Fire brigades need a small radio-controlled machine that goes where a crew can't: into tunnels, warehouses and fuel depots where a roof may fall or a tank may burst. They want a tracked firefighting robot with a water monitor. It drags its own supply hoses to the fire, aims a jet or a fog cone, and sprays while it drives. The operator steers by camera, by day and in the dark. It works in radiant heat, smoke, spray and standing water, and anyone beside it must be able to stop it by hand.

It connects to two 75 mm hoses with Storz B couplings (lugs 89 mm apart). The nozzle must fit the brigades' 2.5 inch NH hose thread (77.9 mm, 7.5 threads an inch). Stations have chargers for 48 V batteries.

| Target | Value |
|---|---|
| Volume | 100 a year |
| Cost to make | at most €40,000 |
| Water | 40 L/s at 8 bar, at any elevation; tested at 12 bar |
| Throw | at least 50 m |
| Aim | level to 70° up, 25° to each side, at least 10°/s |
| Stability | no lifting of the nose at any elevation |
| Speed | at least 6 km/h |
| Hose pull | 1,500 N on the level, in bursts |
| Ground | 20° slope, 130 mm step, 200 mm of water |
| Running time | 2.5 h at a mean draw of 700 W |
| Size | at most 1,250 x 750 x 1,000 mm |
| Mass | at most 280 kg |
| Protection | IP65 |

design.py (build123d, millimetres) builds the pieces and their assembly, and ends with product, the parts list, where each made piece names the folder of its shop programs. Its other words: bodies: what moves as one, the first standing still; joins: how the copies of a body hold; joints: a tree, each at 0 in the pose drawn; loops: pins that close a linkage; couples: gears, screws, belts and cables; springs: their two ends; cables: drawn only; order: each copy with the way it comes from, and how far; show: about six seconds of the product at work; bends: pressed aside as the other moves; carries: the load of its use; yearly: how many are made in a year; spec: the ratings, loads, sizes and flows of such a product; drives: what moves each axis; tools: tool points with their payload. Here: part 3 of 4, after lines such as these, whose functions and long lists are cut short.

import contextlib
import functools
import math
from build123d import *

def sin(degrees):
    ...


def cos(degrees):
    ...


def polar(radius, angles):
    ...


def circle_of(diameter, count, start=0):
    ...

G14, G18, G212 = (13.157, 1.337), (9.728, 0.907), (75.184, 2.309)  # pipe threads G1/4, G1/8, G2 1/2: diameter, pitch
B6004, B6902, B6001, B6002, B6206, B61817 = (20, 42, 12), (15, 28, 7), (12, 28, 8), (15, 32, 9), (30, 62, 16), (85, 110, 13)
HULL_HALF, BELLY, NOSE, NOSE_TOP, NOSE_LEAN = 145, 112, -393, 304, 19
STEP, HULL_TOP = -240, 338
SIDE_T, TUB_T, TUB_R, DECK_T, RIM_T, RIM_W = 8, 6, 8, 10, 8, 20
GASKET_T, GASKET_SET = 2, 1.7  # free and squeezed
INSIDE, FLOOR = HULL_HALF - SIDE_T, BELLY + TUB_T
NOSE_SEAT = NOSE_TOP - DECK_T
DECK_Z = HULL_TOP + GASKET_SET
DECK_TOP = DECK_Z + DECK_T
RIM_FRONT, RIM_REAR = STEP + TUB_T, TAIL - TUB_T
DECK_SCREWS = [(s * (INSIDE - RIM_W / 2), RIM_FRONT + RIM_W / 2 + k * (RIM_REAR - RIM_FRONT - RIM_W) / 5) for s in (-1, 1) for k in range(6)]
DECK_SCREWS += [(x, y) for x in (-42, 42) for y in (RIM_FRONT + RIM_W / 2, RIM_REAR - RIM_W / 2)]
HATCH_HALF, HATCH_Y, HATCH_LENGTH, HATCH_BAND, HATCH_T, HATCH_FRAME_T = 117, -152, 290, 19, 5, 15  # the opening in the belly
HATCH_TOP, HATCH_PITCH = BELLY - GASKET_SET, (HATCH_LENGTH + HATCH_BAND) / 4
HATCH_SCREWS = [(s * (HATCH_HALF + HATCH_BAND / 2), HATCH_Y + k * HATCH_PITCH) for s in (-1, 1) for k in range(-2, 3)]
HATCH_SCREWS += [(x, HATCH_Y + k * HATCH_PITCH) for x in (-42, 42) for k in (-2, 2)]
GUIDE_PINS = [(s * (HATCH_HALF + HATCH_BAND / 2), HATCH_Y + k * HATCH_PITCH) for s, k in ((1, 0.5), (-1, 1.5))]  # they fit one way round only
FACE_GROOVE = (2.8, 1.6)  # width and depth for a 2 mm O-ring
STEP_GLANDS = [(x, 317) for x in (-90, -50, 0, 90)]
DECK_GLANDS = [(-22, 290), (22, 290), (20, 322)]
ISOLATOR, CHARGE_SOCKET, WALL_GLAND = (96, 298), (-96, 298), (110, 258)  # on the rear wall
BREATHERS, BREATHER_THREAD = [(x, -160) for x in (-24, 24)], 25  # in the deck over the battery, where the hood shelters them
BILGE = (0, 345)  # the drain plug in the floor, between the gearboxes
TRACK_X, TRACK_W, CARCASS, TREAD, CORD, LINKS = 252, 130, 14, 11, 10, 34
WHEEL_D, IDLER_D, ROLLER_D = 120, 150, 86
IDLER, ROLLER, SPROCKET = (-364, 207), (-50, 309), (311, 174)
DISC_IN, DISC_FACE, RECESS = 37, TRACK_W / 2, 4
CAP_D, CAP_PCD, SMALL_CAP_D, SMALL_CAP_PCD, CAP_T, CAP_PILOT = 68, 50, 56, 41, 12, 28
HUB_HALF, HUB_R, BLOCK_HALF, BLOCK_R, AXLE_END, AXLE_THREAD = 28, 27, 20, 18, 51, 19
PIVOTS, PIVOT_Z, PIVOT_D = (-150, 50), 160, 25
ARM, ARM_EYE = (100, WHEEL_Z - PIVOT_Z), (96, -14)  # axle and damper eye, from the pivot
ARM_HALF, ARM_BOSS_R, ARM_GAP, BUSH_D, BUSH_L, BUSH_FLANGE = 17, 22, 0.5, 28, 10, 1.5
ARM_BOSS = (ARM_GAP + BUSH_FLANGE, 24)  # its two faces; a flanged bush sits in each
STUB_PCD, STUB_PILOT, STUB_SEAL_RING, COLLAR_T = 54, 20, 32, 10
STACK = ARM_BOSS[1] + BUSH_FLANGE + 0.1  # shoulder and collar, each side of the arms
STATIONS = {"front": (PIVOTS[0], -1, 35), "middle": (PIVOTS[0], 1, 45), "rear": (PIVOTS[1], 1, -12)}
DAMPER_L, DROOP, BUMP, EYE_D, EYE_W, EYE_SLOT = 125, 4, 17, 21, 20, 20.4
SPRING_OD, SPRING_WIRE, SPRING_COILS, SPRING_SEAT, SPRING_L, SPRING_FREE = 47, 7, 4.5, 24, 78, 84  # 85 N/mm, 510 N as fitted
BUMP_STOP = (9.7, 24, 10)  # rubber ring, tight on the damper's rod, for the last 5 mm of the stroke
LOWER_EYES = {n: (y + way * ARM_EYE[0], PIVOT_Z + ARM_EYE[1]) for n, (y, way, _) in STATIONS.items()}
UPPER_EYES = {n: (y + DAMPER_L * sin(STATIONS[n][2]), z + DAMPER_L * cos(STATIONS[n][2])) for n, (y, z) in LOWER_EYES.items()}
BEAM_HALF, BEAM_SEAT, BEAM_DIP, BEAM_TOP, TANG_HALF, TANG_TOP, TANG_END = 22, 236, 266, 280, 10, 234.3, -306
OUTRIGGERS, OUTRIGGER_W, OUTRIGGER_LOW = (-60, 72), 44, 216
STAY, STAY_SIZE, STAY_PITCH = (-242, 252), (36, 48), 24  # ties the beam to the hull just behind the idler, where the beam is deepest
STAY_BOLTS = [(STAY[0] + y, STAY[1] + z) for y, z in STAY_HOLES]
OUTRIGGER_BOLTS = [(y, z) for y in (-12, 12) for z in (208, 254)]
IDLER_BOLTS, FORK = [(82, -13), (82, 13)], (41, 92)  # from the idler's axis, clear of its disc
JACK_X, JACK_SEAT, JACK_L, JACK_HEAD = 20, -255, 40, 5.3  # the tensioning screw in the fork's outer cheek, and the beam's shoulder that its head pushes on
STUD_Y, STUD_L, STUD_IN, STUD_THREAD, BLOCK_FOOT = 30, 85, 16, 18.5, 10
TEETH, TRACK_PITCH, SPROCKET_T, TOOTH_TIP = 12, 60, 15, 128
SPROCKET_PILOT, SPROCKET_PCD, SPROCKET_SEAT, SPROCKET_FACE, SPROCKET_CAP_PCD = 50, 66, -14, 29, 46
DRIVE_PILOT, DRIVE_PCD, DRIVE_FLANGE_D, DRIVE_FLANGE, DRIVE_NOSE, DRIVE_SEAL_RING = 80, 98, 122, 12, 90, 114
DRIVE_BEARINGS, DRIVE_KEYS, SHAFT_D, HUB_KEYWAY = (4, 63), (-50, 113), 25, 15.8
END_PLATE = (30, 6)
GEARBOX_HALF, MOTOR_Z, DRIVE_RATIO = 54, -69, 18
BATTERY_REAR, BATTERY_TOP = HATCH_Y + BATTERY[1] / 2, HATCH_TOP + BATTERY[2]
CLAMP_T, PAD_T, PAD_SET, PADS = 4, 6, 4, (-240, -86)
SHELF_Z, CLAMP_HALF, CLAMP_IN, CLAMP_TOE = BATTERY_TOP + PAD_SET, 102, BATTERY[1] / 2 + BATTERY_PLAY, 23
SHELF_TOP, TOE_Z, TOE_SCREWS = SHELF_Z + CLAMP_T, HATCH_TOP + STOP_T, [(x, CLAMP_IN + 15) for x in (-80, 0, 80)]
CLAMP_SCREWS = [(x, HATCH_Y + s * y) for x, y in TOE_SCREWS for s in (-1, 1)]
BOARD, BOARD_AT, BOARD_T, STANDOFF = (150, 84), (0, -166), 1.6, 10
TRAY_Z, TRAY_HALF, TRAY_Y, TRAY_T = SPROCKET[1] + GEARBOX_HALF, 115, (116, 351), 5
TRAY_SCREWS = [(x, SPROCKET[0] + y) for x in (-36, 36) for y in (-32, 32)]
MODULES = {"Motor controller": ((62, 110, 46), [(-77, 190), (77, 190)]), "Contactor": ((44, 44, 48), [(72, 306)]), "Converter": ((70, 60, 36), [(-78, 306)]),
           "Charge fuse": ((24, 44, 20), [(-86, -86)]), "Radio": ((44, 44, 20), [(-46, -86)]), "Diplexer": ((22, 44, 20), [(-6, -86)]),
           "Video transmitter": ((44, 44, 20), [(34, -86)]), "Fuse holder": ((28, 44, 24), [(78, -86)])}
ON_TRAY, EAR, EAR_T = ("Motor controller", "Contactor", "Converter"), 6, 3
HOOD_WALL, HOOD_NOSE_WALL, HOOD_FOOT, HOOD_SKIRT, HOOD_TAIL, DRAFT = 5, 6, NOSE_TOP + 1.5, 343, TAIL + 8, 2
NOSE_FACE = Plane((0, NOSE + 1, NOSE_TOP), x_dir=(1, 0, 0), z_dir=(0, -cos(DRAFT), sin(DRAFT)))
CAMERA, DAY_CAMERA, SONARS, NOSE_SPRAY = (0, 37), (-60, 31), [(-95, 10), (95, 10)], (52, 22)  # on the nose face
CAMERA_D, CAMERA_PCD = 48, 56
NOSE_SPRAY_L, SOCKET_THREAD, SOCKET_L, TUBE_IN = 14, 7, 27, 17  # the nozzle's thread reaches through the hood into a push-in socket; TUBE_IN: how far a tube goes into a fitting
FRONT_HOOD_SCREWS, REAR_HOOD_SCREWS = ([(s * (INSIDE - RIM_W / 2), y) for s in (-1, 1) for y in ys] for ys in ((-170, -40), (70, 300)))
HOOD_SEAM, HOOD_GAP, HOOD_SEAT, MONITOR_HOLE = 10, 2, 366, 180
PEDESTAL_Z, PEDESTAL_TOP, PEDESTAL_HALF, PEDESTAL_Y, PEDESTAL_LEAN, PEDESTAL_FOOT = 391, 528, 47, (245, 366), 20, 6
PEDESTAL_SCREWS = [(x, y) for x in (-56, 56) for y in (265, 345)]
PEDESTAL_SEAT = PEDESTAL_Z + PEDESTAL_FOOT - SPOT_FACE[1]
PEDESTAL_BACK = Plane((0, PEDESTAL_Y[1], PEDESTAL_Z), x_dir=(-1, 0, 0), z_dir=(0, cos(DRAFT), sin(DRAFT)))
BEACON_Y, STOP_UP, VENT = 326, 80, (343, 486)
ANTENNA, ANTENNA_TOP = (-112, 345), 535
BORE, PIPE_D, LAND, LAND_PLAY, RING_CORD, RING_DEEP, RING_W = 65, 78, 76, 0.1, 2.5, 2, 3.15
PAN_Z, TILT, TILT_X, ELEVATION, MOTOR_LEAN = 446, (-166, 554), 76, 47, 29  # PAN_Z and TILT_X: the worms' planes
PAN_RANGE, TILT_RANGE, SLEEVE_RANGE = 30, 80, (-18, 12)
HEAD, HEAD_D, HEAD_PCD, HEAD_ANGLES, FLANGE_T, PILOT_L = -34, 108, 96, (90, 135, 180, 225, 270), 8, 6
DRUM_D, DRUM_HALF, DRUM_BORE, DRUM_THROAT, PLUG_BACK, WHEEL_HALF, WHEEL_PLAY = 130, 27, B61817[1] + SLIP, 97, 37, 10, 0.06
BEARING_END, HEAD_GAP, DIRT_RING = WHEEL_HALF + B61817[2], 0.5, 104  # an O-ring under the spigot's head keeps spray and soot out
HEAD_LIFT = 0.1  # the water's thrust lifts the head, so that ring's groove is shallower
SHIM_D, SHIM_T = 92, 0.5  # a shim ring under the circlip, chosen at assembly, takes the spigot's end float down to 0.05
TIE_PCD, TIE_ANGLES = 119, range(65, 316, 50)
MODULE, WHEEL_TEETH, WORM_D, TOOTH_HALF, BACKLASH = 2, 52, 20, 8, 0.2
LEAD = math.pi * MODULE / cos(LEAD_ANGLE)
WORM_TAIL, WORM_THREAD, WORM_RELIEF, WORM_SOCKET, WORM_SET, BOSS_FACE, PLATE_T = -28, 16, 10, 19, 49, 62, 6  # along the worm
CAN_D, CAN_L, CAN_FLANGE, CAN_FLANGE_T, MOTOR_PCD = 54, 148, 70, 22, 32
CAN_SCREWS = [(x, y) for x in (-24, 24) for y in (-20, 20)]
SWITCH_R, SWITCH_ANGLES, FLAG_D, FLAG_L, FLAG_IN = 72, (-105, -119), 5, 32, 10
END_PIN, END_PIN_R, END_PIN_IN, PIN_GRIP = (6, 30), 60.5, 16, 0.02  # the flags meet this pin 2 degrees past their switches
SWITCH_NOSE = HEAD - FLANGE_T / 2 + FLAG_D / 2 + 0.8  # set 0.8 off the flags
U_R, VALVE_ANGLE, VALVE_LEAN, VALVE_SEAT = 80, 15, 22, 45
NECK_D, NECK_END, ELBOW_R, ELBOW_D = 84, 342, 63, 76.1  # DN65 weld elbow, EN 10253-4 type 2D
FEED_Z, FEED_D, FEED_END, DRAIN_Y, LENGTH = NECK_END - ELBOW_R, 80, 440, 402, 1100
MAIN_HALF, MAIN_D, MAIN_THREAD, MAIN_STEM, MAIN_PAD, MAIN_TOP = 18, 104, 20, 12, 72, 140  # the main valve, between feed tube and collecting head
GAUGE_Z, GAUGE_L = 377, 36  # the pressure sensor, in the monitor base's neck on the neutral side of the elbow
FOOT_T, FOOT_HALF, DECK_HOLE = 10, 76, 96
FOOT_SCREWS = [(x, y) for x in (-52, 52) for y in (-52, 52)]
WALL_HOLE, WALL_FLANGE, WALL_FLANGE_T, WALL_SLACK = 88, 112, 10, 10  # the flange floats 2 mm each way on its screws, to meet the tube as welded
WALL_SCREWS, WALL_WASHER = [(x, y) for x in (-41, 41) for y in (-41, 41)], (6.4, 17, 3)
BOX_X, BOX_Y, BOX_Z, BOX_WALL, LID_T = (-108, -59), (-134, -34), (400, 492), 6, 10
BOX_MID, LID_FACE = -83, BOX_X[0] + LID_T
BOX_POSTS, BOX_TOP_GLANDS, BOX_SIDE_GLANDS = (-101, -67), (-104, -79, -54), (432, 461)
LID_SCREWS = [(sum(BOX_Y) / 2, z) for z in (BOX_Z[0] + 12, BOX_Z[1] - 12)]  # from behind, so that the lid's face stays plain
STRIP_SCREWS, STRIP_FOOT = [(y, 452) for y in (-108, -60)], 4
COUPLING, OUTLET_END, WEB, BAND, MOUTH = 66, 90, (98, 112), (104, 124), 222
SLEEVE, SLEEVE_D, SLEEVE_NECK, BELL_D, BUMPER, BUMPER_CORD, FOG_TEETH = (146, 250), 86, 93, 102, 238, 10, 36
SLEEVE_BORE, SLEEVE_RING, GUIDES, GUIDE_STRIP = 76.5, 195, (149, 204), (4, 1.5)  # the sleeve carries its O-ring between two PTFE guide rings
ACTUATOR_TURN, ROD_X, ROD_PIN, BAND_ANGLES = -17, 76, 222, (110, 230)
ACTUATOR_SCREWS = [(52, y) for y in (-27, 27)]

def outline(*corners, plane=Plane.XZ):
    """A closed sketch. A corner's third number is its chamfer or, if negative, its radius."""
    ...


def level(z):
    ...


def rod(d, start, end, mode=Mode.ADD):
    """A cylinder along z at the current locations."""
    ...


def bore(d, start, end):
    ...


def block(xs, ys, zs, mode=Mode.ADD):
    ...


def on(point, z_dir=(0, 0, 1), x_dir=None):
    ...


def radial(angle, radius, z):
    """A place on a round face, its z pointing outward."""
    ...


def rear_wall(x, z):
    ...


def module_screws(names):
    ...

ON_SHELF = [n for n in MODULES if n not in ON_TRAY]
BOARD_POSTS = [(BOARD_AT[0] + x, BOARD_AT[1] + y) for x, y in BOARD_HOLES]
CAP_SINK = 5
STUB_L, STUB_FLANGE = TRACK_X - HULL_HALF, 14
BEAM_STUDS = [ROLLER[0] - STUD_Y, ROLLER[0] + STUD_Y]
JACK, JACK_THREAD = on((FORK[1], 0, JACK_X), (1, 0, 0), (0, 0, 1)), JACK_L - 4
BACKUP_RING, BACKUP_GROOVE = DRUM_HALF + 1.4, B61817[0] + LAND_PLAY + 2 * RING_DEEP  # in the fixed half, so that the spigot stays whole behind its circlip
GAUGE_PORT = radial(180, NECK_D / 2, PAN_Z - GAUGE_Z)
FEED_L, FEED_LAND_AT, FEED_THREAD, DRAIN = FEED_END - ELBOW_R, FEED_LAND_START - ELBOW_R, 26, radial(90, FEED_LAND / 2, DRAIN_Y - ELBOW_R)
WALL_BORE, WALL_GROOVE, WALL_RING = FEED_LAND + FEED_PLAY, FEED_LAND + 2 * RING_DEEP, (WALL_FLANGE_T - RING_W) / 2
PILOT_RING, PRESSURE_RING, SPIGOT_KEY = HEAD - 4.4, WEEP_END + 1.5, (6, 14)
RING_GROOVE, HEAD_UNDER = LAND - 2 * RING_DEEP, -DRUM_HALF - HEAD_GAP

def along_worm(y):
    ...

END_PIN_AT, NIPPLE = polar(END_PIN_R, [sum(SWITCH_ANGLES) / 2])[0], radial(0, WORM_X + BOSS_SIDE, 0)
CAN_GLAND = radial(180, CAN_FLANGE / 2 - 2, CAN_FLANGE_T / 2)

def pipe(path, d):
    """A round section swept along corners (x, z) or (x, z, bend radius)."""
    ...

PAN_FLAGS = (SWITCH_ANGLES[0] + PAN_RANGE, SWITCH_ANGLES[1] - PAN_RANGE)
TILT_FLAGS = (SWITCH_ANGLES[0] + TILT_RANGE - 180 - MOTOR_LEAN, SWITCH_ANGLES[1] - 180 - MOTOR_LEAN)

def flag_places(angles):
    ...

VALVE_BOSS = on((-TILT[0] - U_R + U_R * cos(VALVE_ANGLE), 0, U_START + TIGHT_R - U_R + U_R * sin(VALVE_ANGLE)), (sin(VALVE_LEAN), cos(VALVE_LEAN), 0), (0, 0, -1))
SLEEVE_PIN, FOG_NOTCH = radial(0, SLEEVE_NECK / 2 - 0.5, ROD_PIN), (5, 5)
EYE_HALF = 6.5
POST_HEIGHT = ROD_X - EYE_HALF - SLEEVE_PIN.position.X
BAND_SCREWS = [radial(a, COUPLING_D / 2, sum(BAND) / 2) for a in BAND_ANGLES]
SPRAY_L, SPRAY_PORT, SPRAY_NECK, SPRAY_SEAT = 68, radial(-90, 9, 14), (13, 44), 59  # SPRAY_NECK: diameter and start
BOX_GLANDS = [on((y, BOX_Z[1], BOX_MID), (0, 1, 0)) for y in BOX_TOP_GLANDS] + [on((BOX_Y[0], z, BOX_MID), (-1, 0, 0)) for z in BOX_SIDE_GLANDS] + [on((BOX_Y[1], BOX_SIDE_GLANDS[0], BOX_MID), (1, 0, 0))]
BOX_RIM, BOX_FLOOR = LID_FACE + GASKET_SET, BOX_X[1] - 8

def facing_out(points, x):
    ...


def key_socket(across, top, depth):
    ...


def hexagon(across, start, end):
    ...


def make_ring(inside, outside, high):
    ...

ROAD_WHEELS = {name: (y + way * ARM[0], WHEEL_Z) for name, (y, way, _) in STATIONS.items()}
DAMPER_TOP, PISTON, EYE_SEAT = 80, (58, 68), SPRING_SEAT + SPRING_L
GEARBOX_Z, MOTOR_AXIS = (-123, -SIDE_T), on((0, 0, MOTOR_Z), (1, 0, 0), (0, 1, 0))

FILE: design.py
def make_infrared_camera():
    with BuildPart() as camera:
        revolve(outline((0, -45), (CAMERA_D / 2 - 0.2, -45, 2), (CAMERA_D / 2 - 0.2, 0), (32, 0), (32, 6, 1), (20.5, 6), (19.5, -2), (0, -2)))
        with Locations(*circle_of(CAMERA_PCD, 4, 45)):
            bore(3, 0, 4.5)
    return camera.part


def make_camera_face():
    """The lens in its ring of twelve infrared lamps."""
    with BuildPart() as face:
        revolve(outline((0, -2), (19.4, -2), (19.4, -1), (9, -1), (9, 3), (7, 3), (6, 1), (0, 2)))
        with Locations(*circle_of(29, 12)):
            add(Solid.make_sphere(2.5, level(-1), angle1=0))
    return face.part


def make_day_camera():
    with BuildPart() as camera:
        revolve(outline((0, -24), (10, -24, 1), (10, 0), (15, 0), (15, 22, 1), (12, 22), (12, 18), (0, 18)))
        hexagon(30, 0, 7)
    return camera.part


def make_camera_window():
    return make_ring(0, 24, 2)


def make_sonar():
    with BuildPart() as sonar:
        revolve(outline((0, -30), (6, -30, 0.6), (6, 0), (7, 0), (7, 8, 1), (3, 8), (3, 7), (0, 7)))
    return sonar.part


def make_nose_spray():
    with BuildPart() as spray:
        revolve(outline((0, -NOSE_SPRAY_L), (G18[0] / 2, -NOSE_SPRAY_L, 0.5), (G18[0] / 2, 0), (4.5, 0), (4.5, 12, 1.5), (0, 12)))
        hexagon(12, 0, 5)
        bore(2, -NOSE_SPRAY_L, 12)
    return spray.part


def make_beacon_base():
    with BuildPart() as base:
        revolve(outline((3, -16), (8, -16, 0.8), (8, 0), (33, 0), (33, 12, 2), (28, 12), (28, 18), (3, 18)))
    return base.part


def make_beacon_dome():
    with BuildPart() as dome:
        revolve(outline((28, 12), (30, 12), (30, 24), (28.5, 25), (26, 72, -22), (0, 72), (0, 70), (24, 70, -20), (28, 18)))
        with PolarLocations(0, 24):  # the lens's ribs
            add(extrude(outline((28, 24), (29.4, 24), (27.8, 50), (26.5, 50)), 1, both=True, mode=Mode.PRIVATE))
    return dome.part


PLUNGER = [(0, 4), (11, 4), (11, 8), (9, 8), (9, 11)]  # the head's collar, captive in the bezel


def make_stop_body():
    with BuildPart() as body:
        revolve(outline((0, -13), (11, -13), (11, 0), (14.75, 0), (14.75, 11, -1.2), *PLUNGER[::-1]))
    return body.part


def make_stop_head():
    with BuildPart() as head:
        revolve(outline(*PLUNGER[:-1], (9, 20), (20, 20, -1.5), (20, 39, -9.5), (0, 39)))
    return head.part


def make_stop_contacts():
    """Potted, with its lead moulded in: the pedestal is vented, not sealed."""
    with BuildPart() as contacts:
        block((-14.75, 14.75), (-14.75, 14.75), (-19, -13))
        block((-12, 12), (-19, 19), (-47, -19))
    return contacts.part


def make_antenna():
    with BuildPart() as antenna:
        revolve(outline((0, -8), (6, -8, 0.8), (6, 0), (8, 0), (8, 78, 2), (4.5, 78), (3, ANTENNA_TOP - DECK_TOP, -2), (0, ANTENNA_TOP - DECK_TOP)))
    return antenna.part


SWITCH_L = 96


def make_limit_switch():
    with BuildPart() as switch:
        revolve(outline((0, 0), (4, 0, 0.4), (4, SWITCH_L - 20), (3.3, SWITCH_L - 20), (3.3, SWITCH_L, 1), (0, SWITCH_L)))
    return switch.part


def make_gearmotor_gearbox():
    with BuildPart() as box:
        revolve(outline((0, -50), (21, -50, 0.4), (21, 0, 0.4), (12.5, 0), (12.5, 2.5), (4.1, 2.5), (4.1, -8), (0, -8)))
        with Locations(*circle_of(MOTOR_PCD, 4, 45)):
            bore(4, -8, 0)
    return box.part


def make_gearmotor_motor():
    with BuildPart() as motor:
        revolve(outline((0, -131), (18.8, -131), (18.8, -117), (20.9, -117, -1.2), (20.9, -50), (0, -50)))
        block((-7.5, 7.5), (-11, -6), (-135.5, -131))
    return motor.part


def make_gearmotor_shaft():
    with BuildPart() as shaft:
        revolve(outline((0, -8), (4, -8), (4, 22, 0.4), (0, 22)))
        block((3, 4), (-4, 4), (6, 22), Mode.SUBTRACT)
    return shaft.part


ACTUATOR_GLAND, ACTUATOR_TOP = on((88, -33, 146), (-1, 0, 0)), 194  # the gland's hexagons turn clear of the case


def make_actuator_case():
    with BuildPart() as case:
        block((66, 120), (-21, 21), (102, ACTUATOR_TOP))
        chamfer(case.edges().group_by(Axis.Z)[-1].sort_by(Axis.X)[-1], 14)
        fillet(case.edges(), 6)
        with Locations((94, 0)):
            add(Solid.make_cone(18, 20.5, 22, level(84)))
        block((45, 60), (-33, 33), (BAND[1], BAND[1] + 10))
        block((58, 70), (-14, 14), (BAND[1], BAND[1] + 10))
        with Locations(ACTUATOR_GLAND):
            rod(23, -22, 0)
            block((-9, 9), (-14, 0), (-22, 0))
            bore(16, -8, 0)
        with Locations(*ACTUATOR_SCREWS):
            bore(5, BAND[1], BAND[1] + 10)
        with Locations((ROD_X, 0)):
            bore(16.1, 166 + SLEEVE_RANGE[0], 174 + SLEEVE_RANGE[1])
            bore(10.1, 174, ACTUATOR_TOP)
    return case.part


def make_actuator_rod():
    with BuildPart() as part:
        with Locations((ROD_X, 0)):
            rod(16, 166, 174)
            rod(10, 174, ROD_PIN - 5)
        with Locations(on((ROD_X, 0, ROD_PIN), (1, 0, 0))):
            rod(16, -EYE_HALF, EYE_HALF)
            bore(8.2, -EYE_HALF, EYE_HALF)
    return part.part


CLIP_LOOP, CLIP_T = (14, 8), 2.5


def make_conduit_clip():
    with BuildPart() as clip:
        rod(9, 0, CLIP_T)
        block((0, CLIP_LOOP[0]), (-4.5, 4.5), (1.2, CLIP_T))
        with Locations(on((CLIP_LOOP[0], 0, CLIP_LOOP[1]), (0, 1, 0))):
            rod(14, -5, 5)
            bore(9.6, -5, 5)
        bore(5.3, 0, CLIP_T)
    return clip.part


# Bought: water fittings

def make_weld_elbow():
    path = [(0, 0), (0, ELBOW_R, ELBOW_R), (ELBOW_R, ELBOW_R)]
    with BuildPart() as elbow:
        add(pipe(path, ELBOW_D))
        add(pipe(path, ELBOW_D - 5.8), mode=Mode.SUBTRACT)
    return elbow.part


MAIN_GLAND = on((MAIN_PAD + 20, 55, -16), (0, 1, 0), (1, 0, 0))


def actuator_seat(mode=Mode.ADD):
    block((-10, 10), (-10, 10), (MAIN_PAD, MAIN_PAD + 4), mode)
    rod(32, MAIN_PAD + 4, MAIN_PAD + 8, mode)


def make_main_valve():
    """G2 1/2 at both ends; z runs along the water, x up its stem."""
    with BuildPart() as valve:
        rod(92, -MAIN_HALF - MAIN_THREAD, -MAIN_HALF)
        rod(MAIN_D, -MAIN_HALF, MAIN_HALF)
        rod(G212[0], MAIN_HALF, MAIN_HALF + MAIN_THREAD)
        with Locations(on((0, 0, 0), (1, 0, 0))):
            rod(30, 0, MAIN_PAD - 8)
            rod(50, MAIN_PAD - 8, MAIN_PAD)
            actuator_seat()
            bore(MAIN_STEM + 0.1, -44, MAIN_PAD + 8)
        bore(BORE, -MAIN_HALF, MAIN_HALF + MAIN_THREAD)
        bore(G212[0], -MAIN_HALF - MAIN_THREAD, -MAIN_HALF)
    return valve.part


def make_main_valve_disc():
    """Drawn open."""
    r = BORE / 2 - 0.1
    with BuildPart() as disc:
        revolve(outline((0, -5), (r, -1.5), (r, 1.5), (0, 5), plane=Plane.XY), Axis.Y)
        with Locations(on((0, 0, 0), (1, 0, 0))):
            rod(MAIN_STEM, -43.8, MAIN_PAD + 15)
    return disc.part


def make_main_valve_actuator():
    """The hexagon on top turns the valve by hand."""
    with BuildPart() as actuator:
        block((MAIN_PAD, MAIN_TOP), (-55, 55), (-38, 38))
        fillet(actuator.edges(), 6)
        with Locations(on((0, 0, 0), (1, 0, 0))):
            hexagon(10, MAIN_TOP, MAIN_TOP + 6)
            actuator_seat(Mode.SUBTRACT)
            bore(MAIN_STEM + 0.1, MAIN_PAD, MAIN_PAD + 15.2)
        with Locations(MAIN_GLAND):
            bore(16, -8, 0)
    return actuator.part


def make_pressure_sensor():
    with BuildPart() as sensor:
        revolve(outline((0, -9), (G14[0] / 2, -9, 0.7), (G14[0] / 2, 0), (9, 0), (9, GAUGE_L - 8, 1.5), (4.5, GAUGE_L - 8), (4, GAUGE_L), (0, GAUGE_L)))
        hexagon(19, 0, 9)
        bore(3, -9, 0)
    return sensor.part


HEAD_START, INLET_X = FEED_END + 2 * MAIN_HALF, 68
HEAD_L = IDLER[0] - IDLER_D / 2 - CARCASS - TREAD + LENGTH - HEAD_START


def make_collecting_head():
    """Two Storz B inlets, 89 mm between their lugs, into G2 1/2."""
    fork = HEAD_L - 44
    with BuildPart(mode=Mode.PRIVATE) as coupling:
        revolve(outline((BORE / 2, fork), (44, fork), (44, HEAD_L - 28), (63, HEAD_L - 24), (63, HEAD_L - 12, 2), (BORE / 2, HEAD_L - 12)))
        with PolarLocations(0, 2, 90):
            block((44.5, 56), (-11, 11), (HEAD_L - 12, HEAD_L))
    with BuildPart() as head:
        rod(92, 0, 34)
        for wall, mode in ((0, Mode.ADD), (9, Mode.SUBTRACT)):
            for z, width, high in ((34, 88, 84), (fork - 2 * wall / 3, 2 * INLET_X + 90, 90)):
                with BuildSketch(level(z)):
                    SlotOverall(width - 2 * wall, high - 2 * wall)
            loft(ruled=True, mode=mode)
        bore(G212[0], 0, 20)
        bore(BORE, 0, 34)
        with Locations((-INLET_X, 0), (INLET_X, 0)):
            bore(BORE, fork - 6, fork)
            add(coupling.part)
    return head.part


VALVE_H, BONNET, COIL, VALVE_AXIS = 40, (14, 22), (38, 78, 112), on((0, 0, 20), (1, 0, 0), (0, 1, 0))


def valve_core(mode=Mode.ADD):
    block((-6, 6), (-6, 6), (COIL[0], COIL[1] - 4), mode)
    rod(22, COIL[1] - 4, COIL[1], mode)


def make_valve_body():
    with BuildPart() as body:
        rod(G14[0], -10, 0)
        hexagon(22, 0, VALVE_H)
        with Locations(VALVE_AXIS):
            rod(36, -8, BONNET[0])
            block((-19, 19), (-19, 19), BONNET)
            fillet(body.edges().filter_by(Axis.X).filter_by(lambda e: abs(e.center().Y) > 18.9), 4.5)
            rod(32, BONNET[1], COIL[0])
            with GridLocations(29, 29, 2, 2):  # the bonnet's screws
                rod(5.5, BONNET[1], BONNET[1] + 3)
                key_socket(2.5, BONNET[1] + 3, 2)
            valve_core()
        bore(8, -10, VALVE_H)
        bore(G14[0], VALVE_H - 11, VALVE_H)
    return body.part

def make_valve_coil():
    with BuildPart() as coil:
        with Locations(VALVE_AXIS):
            block((-18, 18), (-17, 17), COIL[:2])
            fillet(coil.edges().filter_by(Axis.X), 4)
            block((-14, 14), (-14, 14), COIL[1:])
            with Locations(on((0, -14, (COIL[1] + COIL[2]) / 2 - 4), (0, -1, 0))):  # the connector's screw
                rod(7, 0, 2)
                block((-3.5, 3.5), (-0.5, 0.5), (1, 2), Mode.SUBTRACT)
            bore(16, COIL[2] - 8, COIL[2])
            valve_core(Mode.SUBTRACT)
    return coil.part


def make_drain_valve():
    """Pressure shuts it; with the hoses off, a spring opens it and the waterway runs dry. Drawn shut."""
    with BuildPart() as valve:
        revolve(outline((3.5, -7), (G14[0] / 2, -7, 0.7), (G14[0] / 2, 0), (8, 0), (8, 26, 1), (3.5, 26), (3.5, 14), (0, 14), (0, 8), (3.5, 8)))
        hexagon(17, 0, 12)
        bore(7, -7, 8)
    return valve.part


def make_push_in_fitting():
    with BuildPart() as fitting:
        revolve(outline((0, -6), (G18[0] / 2, -6, 0.5), (G18[0] / 2, 0), (5.9, 0), (5.9, 16.5, 0.6), (5, 16.5), (5, 19), (0, 19)))
        hexagon(13, 0, 5)
        bore(4.5, -6, 19)
        bore(6.2, 19 - TUBE_IN, 19)
    return fitting.part


def make_push_in_socket():
    with BuildPart() as socket:
        revolve(outline((0, 0), (5.9, 0), (5.9, SOCKET_L - 2.5, 0.6), (5, SOCKET_L - 2.5), (5, SOCKET_L), (0, SOCKET_L)))
        hexagon(13, 0, 10)
        bore(G18[0], 0, SOCKET_THREAD)
        bore(4.5, 0, SOCKET_L)
        bore(6.2, SOCKET_L - TUBE_IN, SOCKET_L)
    return socket.part


# Layout, in the order of assembly
# Screws without a lock washer or lock nut, the studs, the baffle stem and the deflector go in with thread locker. Pipe threads, glands, posts, the wall flange's screws and the faces
# of worm housings, motor plates and cans take anaerobic sealant; the worms run in grease. Neither is drawn

places, bodies, joins, order = {}, {"chassis": []}, [], []
joints, loops, couples, springs, drives, bends = [], [], [], [], [], []
open_groups = [order]
FLIP, UP, DOWN, AFT = Rot(180, 0, 0), (0, 0, 1), (0, 0, -1), (0, 1, 0)


def point(frame, local=(0, 0, 0)):
    return [round(c, 3) for c in (frame * Pos(*local)).position]


def heading(frame, local=UP):
    return [round(c, 6) for c in (frame * Pos(*local)).position - frame.position]


def lift(frame, z):
    return frame * Pos(0, 0, z)


def pattern(frame, points, z=0):
    return [frame * Pos(x, y, z) for x, y in points]


def last(piece):
    return f"{piece}-{len(places[piece])}"


def enter(piece, body, spot):
    places.setdefault(piece, []).append(spot)
    bodies.setdefault(body, []).append(last(piece))
    return last(piece)


def step(copies, frame, way, travel=120, **more):
    move = {"path": [heading(frame, w) for w in way]} if isinstance(way, list) else {"from": heading(frame, way), "travel": travel} if way else {}
    open_groups[-1].append({"put": copies, **move, **more})


def put(piece, body, *spots, way=UP, join=None, **more):
    """Adds copies of a piece, each from `way` in its own frame, and gives the last one's name."""
    by_way = {}
    if "crew M" in piece:
        more.setdefault("travel", int(piece.split("x")[-1]) + 12)
    for spot in spots:
        copy = enter(piece, body, spot)
        by_way.setdefault(str(heading(spot, way if isinstance(way, tuple) else UP)), (spot, []))[1].append(copy)
        joins.extend([copy, other, join[0]] for other in (join or ())[1:])
    for spot, copies in by_way.values():
        step(copies, spot, way, **more)
    return copy


def put_unit(frame, *parts, way=UP, **more):
    """Adds the parts of a bought unit in one step: (piece, body) or (piece, body, place in the unit)."""
    copies = [enter(piece, body, frame * own[0] if own else frame) for piece, body, *own in parts]
    step(copies, frame, way, **more)
    return copies


@contextlib.contextmanager
def group(name, frame=Location(), way=UP, **more):
    """What is built on the bench first, and then goes in as one."""
    open_groups.append([])
    yield
    steps = open_groups.pop()
    open_groups[-1].append({"group": name, "steps": steps})
    step([f"@{name}"], frame, way, **more)


def hinge(name, parent, frame, axis=UP, **more):
    joints.append({"name": name, "type": "hinge", "on": parent, "moves": name, "at": point(frame), "axis": heading(frame, axis), **more})


def bearing(size, frame, housing, shaft, way=UP, seat=None, journal=None):
    outer, inner = put_unit(frame, (f"Bearing {size} outer ring", housing), (f"Bearing {size} inner ring", shaft), way=way)
    joins.extend([ring, other, "press"] for ring, other in ((outer, seat), (inner, journal)) if other)


def side_view(x):
    return on((x, 0, 0), (1, 0, 0), (0, 1, 0))


def outward(side, y, z, x=TRACK_X):
    return on((side * x, y, z), (side, 0, 0), (0, -1, 0))


WORLD, SIDES = Location(), {"right": -1, "left": 1}

# The hull is welded in a jig.
tub = put("Tub", "chassis", WORLD)
plates = [put("Side plate", "chassis", side_view(x), way=(0, 0, s), join=("weld", tub)) for s, x in ((-1, -HULL_HALF), (1, INSIDE))]
put("Hatch frame", "chassis", Pos(0, 0, FLOOR), way=[(0, 0, 10), (0, 60, 0), (0, 0, 240)], join=("weld", tub))
nose_deck = put("Nose deck", "chassis", Pos(0, 0, NOSE_SEAT), way=(0, -1, 0), join=("weld", *plates, tub))
step_wall = put("Step wall", "chassis", on((0, RIM_FRONT, 0), (0, -1, 0), (1, 0, 0)), way=(0, 1, 0), join=("weld", *plates, nose_deck))
put("Rim", "chassis", Pos(0, 0, HULL_TOP - RIM_T), join=("weld", *plates, tub, step_wall))


def fit_wheel_cap(frame, body, name, pcd):
    put(name, body, frame)
    put("Screw M4x16", body, *pattern(frame, circle_of(pcd, 4), CAP_T - CAP_SINK))


def fit_disc(frame, body, disc):
    copy = put(disc, body, frame)
    put("Locking screw M8x25", body, lift(frame, DISC_FACE - RECESS - 2))
    fit_wheel_cap(lift(frame, DISC_FACE - RECESS), body, *(("Roller cap", SMALL_CAP_PCD) if disc == "Top roller" else ("Hub cap", CAP_PCD)))
    return copy


outer_discs = []


def fit_wheel(frame, body, parent, holder, disc):
    """Axle, bearings and inner disc; the outer disc waits for the track."""
    size, half, width, shaft = ("6902", BLOCK_HALF, B6902[2], "Roller axle") if disc == "Top roller" else ("6004", HUB_HALF, B6004[2], "Wheel axle")
    bearing(size, lift(frame * FLIP, half - width), parent, body, seat=holder)
    axle_copy = put(shaft, body, frame)
    joins.append([last(f"Bearing {size} inner ring"), axle_copy, "press"])
    bearing(size, lift(frame, half - width), parent, body, seat=holder, journal=axle_copy)
    fit_disc(frame * FLIP, body, disc)
    outer_discs.append((frame, body, disc))
    hinge(body, parent, Pos(frame.position), (1, 0, 0))


def arm_angle(name, length):
    (y, _, _), eye, top = STATIONS[name], LOWER_EYES[name], UPPER_EYES[name]
    a, b = (math.dist((y, PIVOT_Z), p) for p in (eye, top))
    between = lambda c: math.degrees(math.acos((a * a + b * b - c * c) / (2 * a * b)))
    return round(between(DAMPER_L) - between(length), 2)


def damper_angle(name, length):
    """How far the damper turns on its arm, about x, when it has this length."""
    (y, way, lean), top = STATIONS[name], UPPER_EYES[name]
    turn = way * arm_angle(name, length)
    eye = Vector(y, PIVOT_Z) + Vector(way * ARM_EYE[0], ARM_EYE[1]).rotate(Axis.Z, turn)
    return round(lean - math.degrees(math.atan2(top[0] - eye.X, top[1] - eye.Y)) - turn, 1)


def fit_eye_bolt(side, place, sleeve, half, length, body):
    put(sleeve, body, outward(side, *place), travel=60)
    put(f"Button screw M8x{length}", body, lift(outward(side, *place), half))
    put("Lock nut M8", body, lift(outward(side, *place) * FLIP, half), travel=30)


def fit_damper(side, label, name):
    arm, body, ram = (f"{label} {name} {part}" for part in ("arm", "damper", "damper rod"))
    lean = STATIONS[name][2]
    frame = on((side * TRACK_X, *LOWER_EYES[name]), (0, sin(lean), cos(lean)), (1, 0, 0))
    with group(body, frame):
        put_unit(frame, ("Damper body", body), ("Damper rod", ram))
        spring = put("Coil spring", body, lift(frame, SPRING_SEAT))
        bends.append([put("Bump stop", ram, lift(frame, EYE_SEAT - BUMP_STOP[2])), last("Damper body")])
        eye = put("Damper eye", ram, frame)
        for z, owner, seat in ((0, body, last("Damper body")), (DAMPER_L, ram, eye)):
            put("Eye bush", owner, frame * on((EYE_W / 2, 0, z), (-1, 0, 0)), join=("press", seat), travel=30)
    hinge(body, arm, frame, (1, 0, 0), range=sorted(damper_angle(name, DAMPER_L + stroke) for stroke in (DROOP, -BUMP)))
    joints.append({"name": ram, "type": "slide", "on": body, "moves": ram, "at": point(frame), "axis": heading(frame), "range": [-BUMP, DROOP]})
    loops.append({"between": [ram, "chassis"], "at": point(frame, (0, 0, DAMPER_L)), "axis": [1, 0, 0]})
    springs.append({"copy": spring, "from": [body, point(frame, (0, 0, SPRING_SEAT))], "to": [ram, point(frame, (0, 0, EYE_SEAT))]})
    fit_eye_bolt(side, LOWER_EYES[name], "Arm sleeve", ARM_HALF, 50, arm)


def fit_arm(side, label, name):
    y, way, _ = STATIONS[name]
    body, frame = f"{label} {name} arm", side_view(side * TRACK_X) * Pos(y, PIVOT_Z) * Rot(0, 90 - 90 * way, 0)
    with group(body, outward(side, y, PIVOT_Z)):
        arm = put("Swing arm", body, frame)
        put("Pivot bush", body, lift(frame, ARM_BOSS[1]), lift(frame, ARM_BOSS[0]) * FLIP, join=("press", arm))
        hinge(body, "chassis", frame, range=[arm_angle(name, DAMPER_L + DROOP), arm_angle(name, DAMPER_L - BUMP)])
        fit_damper(side, label, name)
        fit_wheel(outward(side, *ROAD_WHEELS[name]), f"{label} {name} wheel", body, arm, "Road wheel")


def fit_suspension(side, label):
    for y in PIVOTS:
        face = outward(side, y, PIVOT_Z, HULL_HALF)
        with group(f"{label} stub {PIVOTS.index(y) + 1}", face):
            put("Pivot stub", "chassis", face)
            put("Stub O-ring", "chassis", lift(face, FACE_GROOVE[1] / 2), way=DOWN)
        put("Sealing screw M8x20", "chassis", *pattern(face * FLIP, circle_of(STUB_PCD, 4, 45), SIDE_T), way=[(0, 0, 50), (0, side * 260, 0)])
    for y in OUTRIGGERS:
        root = on((side * HULL_HALF, y, 0), (0, -side, 0), (side, 0, 0))
        put("Outrigger", "chassis", root, way=(1, 0, 0))
        put("Sealing screw M10x20", "chassis", *[outward(side, y + dy, z, INSIDE) * FLIP for dy, z in OUTRIGGER_BOLTS], way=[(0, 0, 50), (0, side * 260, 0)])
    front, rear = (side_view(side * TRACK_X) * Pos(y, PIVOT_Z) for y in PIVOTS)
    layers = [[lambda: fit_arm(side, label, "front"), lambda: put("Pivot spacer", "chassis", rear * FLIP, way=(0, 0, -side))],
              [lambda: put("Thrust washer", "chassis", lift(front, -ARM_GAP), lift(rear, -ARM_GAP), way=(0, 0, side))],
              [lambda: fit_arm(side, label, "middle"), lambda: fit_arm(side, label, "rear")]]
    for layer in layers[::side]:
        for fit in layer:
            fit()
    for y in PIVOTS:
        end = lift(outward(side, y, PIVOT_Z), STACK)
        put("Pivot collar", "chassis", end)
        put("Locking screw M8x20", "chassis", lift(end, COLLAR_T - 2))
        fit_wheel_cap(lift(end, COLLAR_T), "chassis", "Hub cap", CAP_PCD)
    x = side * TRACK_X
    put("Carrier beam", "chassis", side_view(x), way=(0, 1, 0))
    put("Screw M12x50", "chassis", Pos(x, OUTRIGGERS[0], BEAM_DIP))
    put("Screw M12x65", "chassis", Pos(x, OUTRIGGERS[1], BEAM_TOP))
    put("Beam stay", "chassis", outward(side, *STAY, HULL_HALF), way=(1, 0, 0), travel=200)
    put("Sealing screw M12x120", "chassis", *[outward(side, y, z, INSIDE) * FLIP for y, z in STAY_BOLTS], way=[(0, 0, 145), (-60, 0, 0), (0, side * 260, 0)])
    for place in UPPER_EYES.values():
        fit_eye_bolt(side, place, "Beam sleeve", BEAM_HALF, 60, "chassis")
    holder_frame = on((x, *IDLER), (side, 0, 0), AFT)
    jack, jack_out = holder_frame * JACK, JACK_SEAT - IDLER[0] - FORK[1] - JACK_HEAD
    with group(f"{label} idler", WORLD, (0, -1, 0)):
        holder = put("Idler holder", "chassis", holder_frame)
        with group(f"{label} jack", jack, travel=JACK_L):
            put("Jack screw", "chassis", lift(jack, jack_out) * Rot(0, 0, 30))
            put("Jack nut", "chassis", jack * Rot(0, 0, 30), way=DOWN, travel=JACK_L)
        fit_wheel(outward(side, *IDLER), f"{label} idler", "chassis", holder, "Idler wheel")
    put("Screw M8x55", "chassis", *pattern(holder_frame, IDLER_BOLTS, HUB_HALF))
    studs, foot = [(x, y) for y in BEAM_STUDS], ROLLER[1] - BLOCK_R
    put("Stud", "chassis", *pattern(WORLD, studs, BEAM_DIP - STUD_IN + STUD_L))
    put("Nut M10", "chassis", *pattern(WORLD, studs, BEAM_DIP))
    put("Nut M10", "chassis", *pattern(WORLD, studs, foot - 8.4))
    with group(f"{label} roller"):
        fit_wheel(outward(side, *ROLLER), f"{label} roller", "chassis", put("Roller block", "chassis", side_view(x) * Pos(*ROLLER)), "Top roller")
    put("Nut M10", "chassis", *pattern(WORLD, studs, foot + BLOCK_FOOT))


def shaft_key(frame, z, radius, depth):
    return frame * on((radius - depth, 0, z), (1, 0, 0), UP)


def fit_drive(side, label):
    frame, body, rotor = outward(side, *SPROCKET, HULL_HALF), f"{label} track", f"{label} rotor"
    _, output, stator, rotor_copy, _ = put_unit(frame, ("Drive gearbox", "chassis"), ("Drive output", body), ("Drive stator", "chassis"), ("Drive rotor", rotor),
                                                ("Drive brake", "chassis"), way=[(0, 0, -RIM_W - 1), (0, -side * 8, 0), (40, 0, 0), (0, -side * 260, 0)])
    hub_frame = lift(frame, STUB_L)
    with group(f"{label} final drive", frame):
        housing = put("Drive housing", "chassis", frame)
        put("Drive O-ring", "chassis", lift(frame, FACE_GROOVE[1] / 2), way=DOWN)
        bearing("6206", lift(frame, DRIVE_BEARINGS[1]), "chassis", body, DOWN, housing)
        shaft = put("Drive shaft", body, frame, way=DOWN, join=("press", last("Bearing 6206 inner ring")))
        bearing("6206", lift(frame, DRIVE_BEARINGS[0]), "chassis", body, DOWN, journal=shaft)
        put("Bore circlip", "chassis", lift(frame, DRIVE_BEARINGS[0] - 2), way=DOWN)
        put("Shaft seal", "chassis", lift(frame, DRIVE_NOSE) * FLIP, way=DOWN, join=("press", housing))
        put("Drive key", body, *[shaft_key(frame, z, SHAFT_D / 2, 4) for z in DRIVE_KEYS])
    put("Sealing screw M8x35", "chassis", *pattern(frame, circle_of(DRIVE_PCD, 6), DRIVE_FLANGE))
    with group(f"{label} sprocket", frame):
        put("Sprocket hub", body, hub_frame)
        sprocket = put("Sprocket", body, lift(hub_frame, -SPROCKET_T / 2), way=DOWN)
        put("Screw M6x25", body, *pattern(hub_frame * FLIP, circle_of(SPROCKET_PCD, 8), SPROCKET_T / 2))
    put("End plate", body, lift(hub_frame, SPROCKET_FACE))
    put("Locking screw M10x20", body, lift(hub_frame, SPROCKET_FACE + END_PLATE[1]))
    put("Sprocket cap", body, lift(hub_frame, SPROCKET_FACE))
    put("Screw M4x12", body, *pattern(hub_frame, circle_of(SPROCKET_CAP_PCD, 4, 45), SPROCKET_FACE + 9 - CAP_SINK))
    hinge(body, "chassis", Pos(hub_frame.position), (1, 0, 0))
    hinge(rotor, "chassis", frame * MOTOR_AXIS)
    couples.append({"follows": rotor, "drive": body, "ratio": side * DRIVE_RATIO, "between": [rotor_copy, output], "unit": True})
    # 1.2 kW at 3000 rpm, 7 N m peak, through 18:1 at 94 %
    drives.append({"joint": body, "by": [stator, rotor_copy], "rated": 65, "peak": 118, "speed": 1000, "brake": True})
    return sprocket


def fit_track(side, label, sprocket):
    # An endless track: hung over sprocket and inner discs with the idler slid back and the roller down; the jack screw tensions it, and the idler's bolts then clamp it.
    track = put("Track", "chassis", side_view(side * TRACK_X), way=None, in_place="wound")
    for frame, body, disc in [w for w in outer_discs if w[1].startswith(label)]:
        outer = fit_disc(frame, body, disc)
        couples.append({"follows": body, "drive": f"{label} track", "between": [outer, sprocket], "belt": track})


def fit_modules(names, z):
    for name in names:
        put(name, "chassis", *pattern(WORLD, MODULES[name][1], z))
    put("Screw M4x8", "chassis", *pattern(WORLD, module_screws(names), z + EAR_T))


for label, side in SIDES.items():
    fit_suspension(side, label)

for label, side in SIDES.items():
    fit_track(side, label, fit_drive(side, label))

with group("tray"):
    put("Tray", "chassis", Pos(0, 0, TRAY_Z))
    fit_modules(ON_TRAY, TRAY_Z + TRAY_T)
put("Screw M6x12", "chassis", *pattern(WORLD, TRAY_SCREWS, TRAY_Z + TRAY_T))
put("Drain plug", "chassis", on((*BILGE, BELLY), DOWN), travel=30)
put("Cable gland", "chassis", rear_wall(*WALL_GLAND))
put("Isolator", "chassis", rear_wall(*ISOLATOR))
put("Charge socket", "chassis", rear_wall(*CHARGE_SOCKET))
put("Cable gland", "chassis", *[on((x, STEP, z), (0, -1, 0), (1, 0, 0)) for x, z in STEP_GLANDS])

SQUEEZE = (GASKET_T - GASKET_SET) / 2
put("Deck gasket", "chassis", Pos(0, 0, HULL_TOP - SQUEEZE))

# The feed line is one weldment, tested at 12 bar and threaded through the deck on the bench; the two go in together, the tube through the rear wall.
PAN, FEED, WALL = on((0, 0, PAN_Z), DOWN, (1, 0, 0)), on((0, ELBOW_R, FEED_Z), AFT, (1, 0, 0)), rear_wall(0, FEED_Z)
with group("deck", way=[(0, 0, 2), (0, -130, 0), (0, 0, 200)]):
    put("Deck", "chassis", Pos(0, 0, DECK_Z))
    put("Foot gasket", "chassis", Pos(0, 0, DECK_TOP - SQUEEZE))
    with group("monitor stand", travel=FEED_END, turn={"at": [0, FOOT_HALF, DECK_TOP + 1], "axis": [-1, 0, 0], "angle": 90}):
        base = put("Monitor base", "chassis", PAN)
        put("Monitor foot", "chassis", Pos(0, 0, DECK_TOP + GASKET_SET), way=DOWN, join=("weld", base))
        bend = put("Weld elbow", "chassis", on((0, 0, NECK_END), DOWN, AFT), join=("weld", base))
        put("Feed tube", "chassis", FEED, join=("weld", bend))
    put("Sealing screw M8x22", "chassis", *pattern(WORLD, FOOT_SCREWS, DECK_TOP + GASKET_SET + FOOT_T))
put("Sealing screw M6x20", "chassis", *pattern(WORLD, DECK_SCREWS, DECK_TOP))
put("Cable gland", "chassis", *pattern(WORLD, DECK_GLANDS, DECK_TOP))
put("Breather", "chassis", *pattern(WORLD, BREATHERS, DECK_TOP))
put("Wall gasket", "chassis", lift(WALL, -SQUEEZE))
with group("wall flange", WALL):
    put("Wall flange", "chassis", lift(WALL, GASKET_SET))
    put("Wall O-ring", "chassis", lift(WALL, GASKET_SET + WALL_RING + RING_W / 2))
put("Wide washer M6", "chassis", *pattern(WALL, WALL_SCREWS, GASKET_SET + WALL_FLANGE_T))
put("Screw M6x25", "chassis", *pattern(WALL, WALL_SCREWS, GASKET_SET + WALL_FLANGE_T + WALL_WASHER[2]))
put("Drain valve", "chassis", FEED * DRAIN, travel=30)
put("Pressure sensor", "chassis", PAN * GAUGE_PORT, travel=30)

# The junction box stays open until the monitor's leads are on its terminals.
BOX, POSTS = side_view(0), [(BOX_MID, y) for y in BOX_POSTS]
put("Box post", "chassis", *pattern(WORLD, POSTS, DECK_TOP))
STRIP = BOX * Pos(sum(y for y, _ in STRIP_SCREWS) / 2, STRIP_SCREWS[0][1], BOX_FLOOR) * FLIP
with group("junction box"):
    put("Junction box", "chassis", BOX)
    put("Terminal block", "chassis", STRIP)
    put("Screw M3x8", "chassis", *[BOX * place for place in facing_out(STRIP_SCREWS, BOX_FLOOR - STRIP_FOOT)])
    put("Cable gland", "chassis", *[BOX * place for place in BOX_GLANDS])
put("Thin nut M16", "chassis", *pattern(WORLD, POSTS, BOX_Z[0] + BOX_WALL), way=[(0, 0, 12), (-40, 0, 0)])


def fit_swivel(name, frame, fixed, turn, travel):
    """A worm-driven swivel on its plug. The spigot stands turned by `turn`; gives the frame of the elbow that it carries."""
    spun, worm_body = frame * Rot(0, 0, turn), f"{name} worm"
    axis = frame * along_worm(0)
    worm_frame, plate = axis * Rot(0, 0, 180 - WHEEL_TEETH * turn), lift(axis, BOSS_FACE)
    put("Back-up O-ring", fixed, lift(frame, BACKUP_RING + RING_W / 2), way=DOWN, travel=30)
    with group(f"{name} swivel", frame, DOWN, travel=60):
        housing = put("Worm housing", fixed, frame)
        bearing("6001", lift(axis, WORM_TAIL - B6001[2]), fixed, worm_body, seat=housing)
        put("End stop pin", fixed, frame * on((*END_PIN_AT, END_PIN_IN - DRUM_HALF), DOWN), join=("press", housing), travel=30)
        put("Grease nipple", fixed, frame * NIPPLE, travel=20)
        put("Dirt O-ring", fixed, lift(frame, HEAD_UNDER + (FACE_GROOVE[1] - HEAD_LIFT) / 2), way=DOWN)
        bearing("61817", lift(frame, -BEARING_END), fixed, name)
        spigot = put("Spigot", name, spun, way=DOWN, join=("press", last("Bearing 61817 inner ring")))
        put("Wheel key", name, shaft_key(spun, 0, B61817[0] / 2, 3.5), way=[(0, 0, 5), (50, 0, 0)])
        wheel = put("Worm wheel", name, spun)
        bearing("61817", lift(frame, WHEEL_HALF), fixed, name, journal=spigot)
        put("Shim ring", name, lift(spun, BEARING_END))
        put("Retaining ring", name, lift(spun, BEARING_END + SHIM_T))
        put("Water O-ring", name, lift(spun, PRESSURE_RING + RING_W / 2))
        put("Water O-ring", name, lift(spun, PILOT_RING + RING_W / 2), way=DOWN)
        with group(f"{name} motor", axis, lead=round(LEAD, 4), at=point(axis)):
            gearbox, _, shaft = put_unit(lift(axis, BOSS_FACE + PLATE_T) * FLIP, ("Gearmotor gearbox", fixed), ("Gearmotor motor", fixed),
                                         ("Gearmotor shaft", worm_body, Rot(0, 0, WHEEL_TEETH * turn - 180)))
            put("Motor plate", fixed, plate, way=DOWN)
            put("Countersunk screw M4x12", fixed, *pattern(plate * FLIP, circle_of(MOTOR_PCD, 4, 45)))
            with group(f"{name} worm shaft", axis, DOWN):  # the worm stands on the anvil while its bearing is pressed on, and then slides onto the motor's shaft
                worm = put("Worm", worm_body, worm_frame)
                bearing("6002", lift(plate, -B6002[2]), fixed, worm_body, journal=worm)
            put("Set screw M4x5", worm_body, worm_frame * radial(0, 8, WORM_SET))
        put("Motor can", fixed, lift(plate, PLATE_T))
        put("Screw M4x35", fixed, *pattern(plate, CAN_SCREWS, PLATE_T + CAN_FLANGE_T))
        put("Cable gland", fixed, lift(plate, PLATE_T) * CAN_GLAND)
        put("Limit switch", fixed, *pattern(frame, polar(SWITCH_R, SWITCH_ANGLES), SWITCH_NOSE))
        for angle in SWITCH_ANGLES:  # each lock nut sits at the switch's nose, where a socket turns it once the gap to the flag is set
            put("Thin nut M8", fixed, frame * Rot(0, 0, angle) * Pos(SWITCH_R, 0, -DRUM_HALF) * FLIP * Rot(0, 0, 30))
    put("Screw M5x60", fixed, *pattern(frame * FLIP, polar(TIE_PCD / 2, [-a for a in TIE_ANGLES]), DRUM_HALF))
    hinge(name, fixed, frame, DOWN, range=travel)
    hinge(worm_body, fixed, axis)
    couples.append({"follows": worm_body, "drive": name, "ratio": WHEEL_TEETH, "between": [worm, wheel]})
    # 2.7 N m at 110 rpm, 3.6 N m at the bridge's 3 A, through a self-locking 52:1 worm at 45 %
    drives.append({"joint": name, "by": [gearbox, shaft], "rated": 63, "peak": 85, "speed": 12.7})
    return lift(spun, HEAD) * FLIP


def fit_elbow_screws(frame, body, clip_angle):
    """One of the five screws holds a conduit clip; gives the middle of its loop."""
    put("Screw M5x14", body, *pattern(frame, polar(HEAD_PCD / 2, [a for a in HEAD_ANGLES if a != clip_angle]), FLANGE_T - 0.5))
    seat = frame * Rot(0, 0, clip_angle) * Pos(HEAD_PCD / 2, 0, FLANGE_T - 0.5)
    put("Conduit clip", body, seat, travel=20)
    put("Screw M5x16", body, lift(seat, CLIP_T))
    return seat * on((CLIP_LOOP[0], 0, CLIP_LOOP[1]), (0, 1, 0))


def fit_flags(frame, body, angles, elbow):
    put("Flag", body, *[lift(frame * place, -FLAG_IN) for place in flag_places(angles)], join=("press", elbow), travel=20)


pan_flange = fit_swivel("pan", PAN, "chassis", 0, [-PAN_RANGE, PAN_RANGE])
WATERWAY = on((TILT_X, *TILT), (1, 0, 0), AFT)
with group("turret"):
    pan_elbow = put("Pan elbow", "pan", pan_flange)
    put("Waterway", "pan", WATERWAY, join=("weld", pan_elbow))
    fit_flags(pan_flange, "pan", PAN_FLAGS, pan_elbow)
PAN_CLIP = fit_elbow_screws(pan_flange, "pan", 270)

VALVE = lift(WATERWAY * VALVE_BOSS, VALVE_SEAT)
VALVE_GLAND, SPRAY_HEAD = lift(VALVE * VALVE_AXIS, COIL[2]), lift(VALVE, VALVE_H)
put_unit(VALVE, ("Curtain valve", "pan"), ("Curtain valve coil", "pan"))
put("Cable gland", "pan", VALVE_GLAND)
with group("spray head", SPRAY_HEAD):
    put("Spray head", "pan", SPRAY_HEAD)
    put("Spray deflector", "pan", SPRAY_HEAD)
    put("Push-in fitting", "pan", SPRAY_HEAD * SPRAY_PORT)
TILT_FRAME = WATERWAY * Rot(0, 0, -MOTOR_LEAN)
tilt_flange = fit_swivel("tilt", TILT_FRAME, "pan", 180 + MOTOR_LEAN - ELEVATION, [-ELEVATION, TILT_RANGE - ELEVATION])
with group("outlet", tilt_flange):
    fit_flags(tilt_flange, "tilt", TILT_FLAGS, put("Outlet elbow", "tilt", tilt_flange))
TILT_CLIP = fit_elbow_screws(tilt_flange, "tilt", 270)

JET = on((0, *TILT), (0, -cos(ELEVATION), sin(ELEVATION)), (1, 0, 0)) * Rot(0, 0, ACTUATOR_TURN)
with group("nozzle", JET):
    put("Nozzle body", "tilt", JET)
    put("Hose gasket", "tilt", lift(JET, OUTLET_END - 0.25), way=DOWN)
    put("Baffle stem", "tilt", JET)
    put("Actuator band", "tilt", JET)
    put("Set screw M6x6", "tilt", *[JET * place for place in BAND_SCREWS])
    with group("sleeve", JET):
        put("Pattern sleeve", "pattern", JET)
        put("Sleeve O-ring", "pattern", lift(JET, SLEEVE_RING + RING_W / 2))
        for z in GUIDES:
            put("Guide ring", "pattern", lift(JET, z), way=UP if z > SLEEVE_RING else DOWN)
        put("Bumper ring", "pattern", lift(JET, BUMPER))
    put("Sleeve post", "pattern", JET * SLEEVE_PIN)
    with group("actuator", JET, (1, 0, 0)):
        actuator = put_unit(JET, ("Actuator case", "tilt"), ("Actuator rod", "pattern"))
        put("Cable gland", "tilt", JET * ACTUATOR_GLAND)
    put("Screw M5x30", "tilt", *pattern(lift(JET, BAND[0]) * FLIP, ACTUATOR_SCREWS))
    put("Washer M8", "pattern", lift(JET * SLEEVE_PIN, POST_HEIGHT + 2 * EYE_HALF))
    put("Screw M8x45", "pattern", lift(JET * SLEEVE_PIN, POST_HEIGHT + 2 * EYE_HALF + 1.6))
joints.append({"name": "pattern", "type": "slide", "on": "tilt", "moves": "pattern", "at": point(JET, (0, 0, SLEEVE[0])), "axis": heading(JET), "range": list(SLEEVE_RANGE)})
drives.append({"joint": "pattern", "by": actuator, "rated": 500, "peak": 750, "speed": 6})
put("Box gasket", "chassis", lift(BOX, LID_FACE - SQUEEZE), way=DOWN)
put("Box lid", "chassis", BOX, way=DOWN)
put("Sealing screw M4x45", "chassis", *pattern(BOX, LID_SCREWS, BOX_X[1]))

# Each half of the hood slides in over the deck's screws, beside the monitor.
NOSE_FRAME, STOP = Location(NOSE_FACE), Location(PEDESTAL_BACK) * Pos(0, STOP_UP)
NOSE_SOCKET = lift(NOSE_FRAME * Pos(*NOSE_SPRAY) * FLIP, NOSE_SPRAY_L - SOCKET_THREAD)
with group("front hood", way=[(0, 0, 8), (0, -480, 0)]):
    put("Front hood", "chassis", WORLD)
    put_unit(NOSE_FRAME * Pos(*CAMERA), ("Infrared camera", "chassis"), ("Camera face", "chassis"))
    put("Screw M3x10", "chassis", *pattern(NOSE_FRAME * Pos(*CAMERA) * FLIP, circle_of(CAMERA_PCD, 4, 45), HOOD_NOSE_WALL))
    put_unit(NOSE_FRAME * Pos(*DAY_CAMERA), ("Day camera", "chassis"), ("Camera window", "chassis", Pos(0, 0, 18)))
    put("Sonar", "chassis", *pattern(NOSE_FRAME, SONARS))
    put("Nose spray", "chassis", NOSE_FRAME * Pos(*NOSE_SPRAY))
    put("Push-in socket", "chassis", NOSE_SOCKET, travel=20)
put("Rear hood", "chassis", WORLD, way=[(0, 0, 8), (0, 240, 0), (0, 0, 120)])
put("Screw M6x25", "chassis", *pattern(WORLD, FRONT_HOOD_SCREWS + REAR_HOOD_SCREWS, HOOD_SEAT), way=[(0, 0, 45), (0, 200, 0)])
put("Antenna", "chassis", Pos(*ANTENNA, DECK_TOP))

with group("pedestal"):
    put("Pedestal", "chassis", WORLD)
    put_unit(Pos(0, BEACON_Y, PEDESTAL_TOP), ("Beacon base", "chassis"), ("Beacon dome", "chassis"))
    put("Thin nut M16", "chassis", Pos(0, BEACON_Y, PEDESTAL_TOP - HOOD_WALL) * FLIP)
    put_unit(STOP, ("Stop button body", "chassis"), ("Stop button head", "chassis"))
    put("Stop button nut", "chassis", lift(STOP * FLIP, HOOD_WALL), way=[(0, 0, 10), (0, 120, 0)])
    put("Stop button contacts", "chassis", STOP, way=[(0, 0, -4), (0, -120, 0)])
put("Screw M6x16", "chassis", *pattern(WORLD, PEDESTAL_SCREWS, PEDESTAL_SEAT))

# The recoil is 200 N a bar at the nozzle; it lifts the nose about the last road wheel from 325 N m. The main valve holds it to 260 N m: it throttles to the pressure that the
# jet's elevation allows, 2.3 bar (21 L/s) level, 3 at 20 degrees, 4 at 30, and the full 8 bar from 46 up. The controller takes the elevation from the tilt encoder and the slope
# from the inclinometer, and lets the jet sink only as fast as the measured pressure falls. Without a homed tilt or a pressure signal the valve stays shut.
# The hoses' pull counts against the same 260 N m with a lever of 155 mm, that of their slings. It is the tracks' pull, read from the motors' current, less 170 N for rolling, the jet's
# recoil and the slope's share; while the brakes hold, the last value stands.
MAIN = on((0, FEED_END + MAIN_HALF, FEED_Z), AFT, UP)
with group("main valve unit", MAIN):
    _, *main_drive = put_unit(MAIN, ("Main valve", "chassis"), ("Main valve actuator", "chassis"), ("Main valve disc", "main valve"))
    put("Cable gland", "chassis", MAIN * MAIN_GLAND)
hinge("main valve", "chassis", MAIN, (1, 0, 0), range=[0, 90])
drives.append({"joint": "main valve", "by": main_drive, "rated": 25, "peak": 35, "speed": 18})
put("Collecting head", "chassis", on((0, HEAD_START, FEED_Z), AFT, (1, 0, 0)))

# Battery, board and radios go in from below as one, 22 kg on a jack, with the robot on stands. In service the battery is charged in place.
CASSETTE = Pos(0, HATCH_Y, HATCH_TOP)
with group("battery cassette", way=DOWN, travel=230):
    hatch = put("Hatch", "chassis", Pos(0, 0, HATCH_TOP - HATCH_T))
    put("Battery stop", "chassis", CASSETTE, CASSETTE * Rot(0, 0, 180), join=("weld", hatch))  # plug welds
    put("Guide pin", "chassis", *pattern(WORLD, GUIDE_PINS, HATCH_TOP), join=("press", hatch))
    put("Hatch gasket", "chassis", Pos(0, 0, HATCH_TOP - SQUEEZE))
    put("Battery", "chassis", WORLD)
    with group("shelf", travel=200):
        clamp = put("Battery clamp", "chassis", WORLD)
        put("Standoff", "chassis", *pattern(WORLD, BOARD_POSTS, SHELF_Z), way=DOWN, join=("press", clamp))  # self-clinching
        put("Battery pad", "chassis", *[Pos(0, y, BATTERY_TOP - (PAD_T - PAD_SET) / 2) for y in PADS], way=DOWN, join=("glue", clamp))
        put("Control board", "chassis", Pos(*BOARD_AT, SHELF_Z + STANDOFF))
        put("Screw M3x8", "chassis", *pattern(WORLD, BOARD_POSTS, SHELF_Z + STANDOFF + BOARD_T))
        fit_modules(ON_SHELF, SHELF_TOP)
    put("Screw M6x12", "chassis", *pattern(WORLD, CLAMP_SCREWS, TOE_Z + CLAMP_T))
put("Countersunk screw M6x20", "chassis", *[on((x, y, HATCH_TOP - HATCH_T + 0.08), DOWN) for x, y in HATCH_SCREWS])
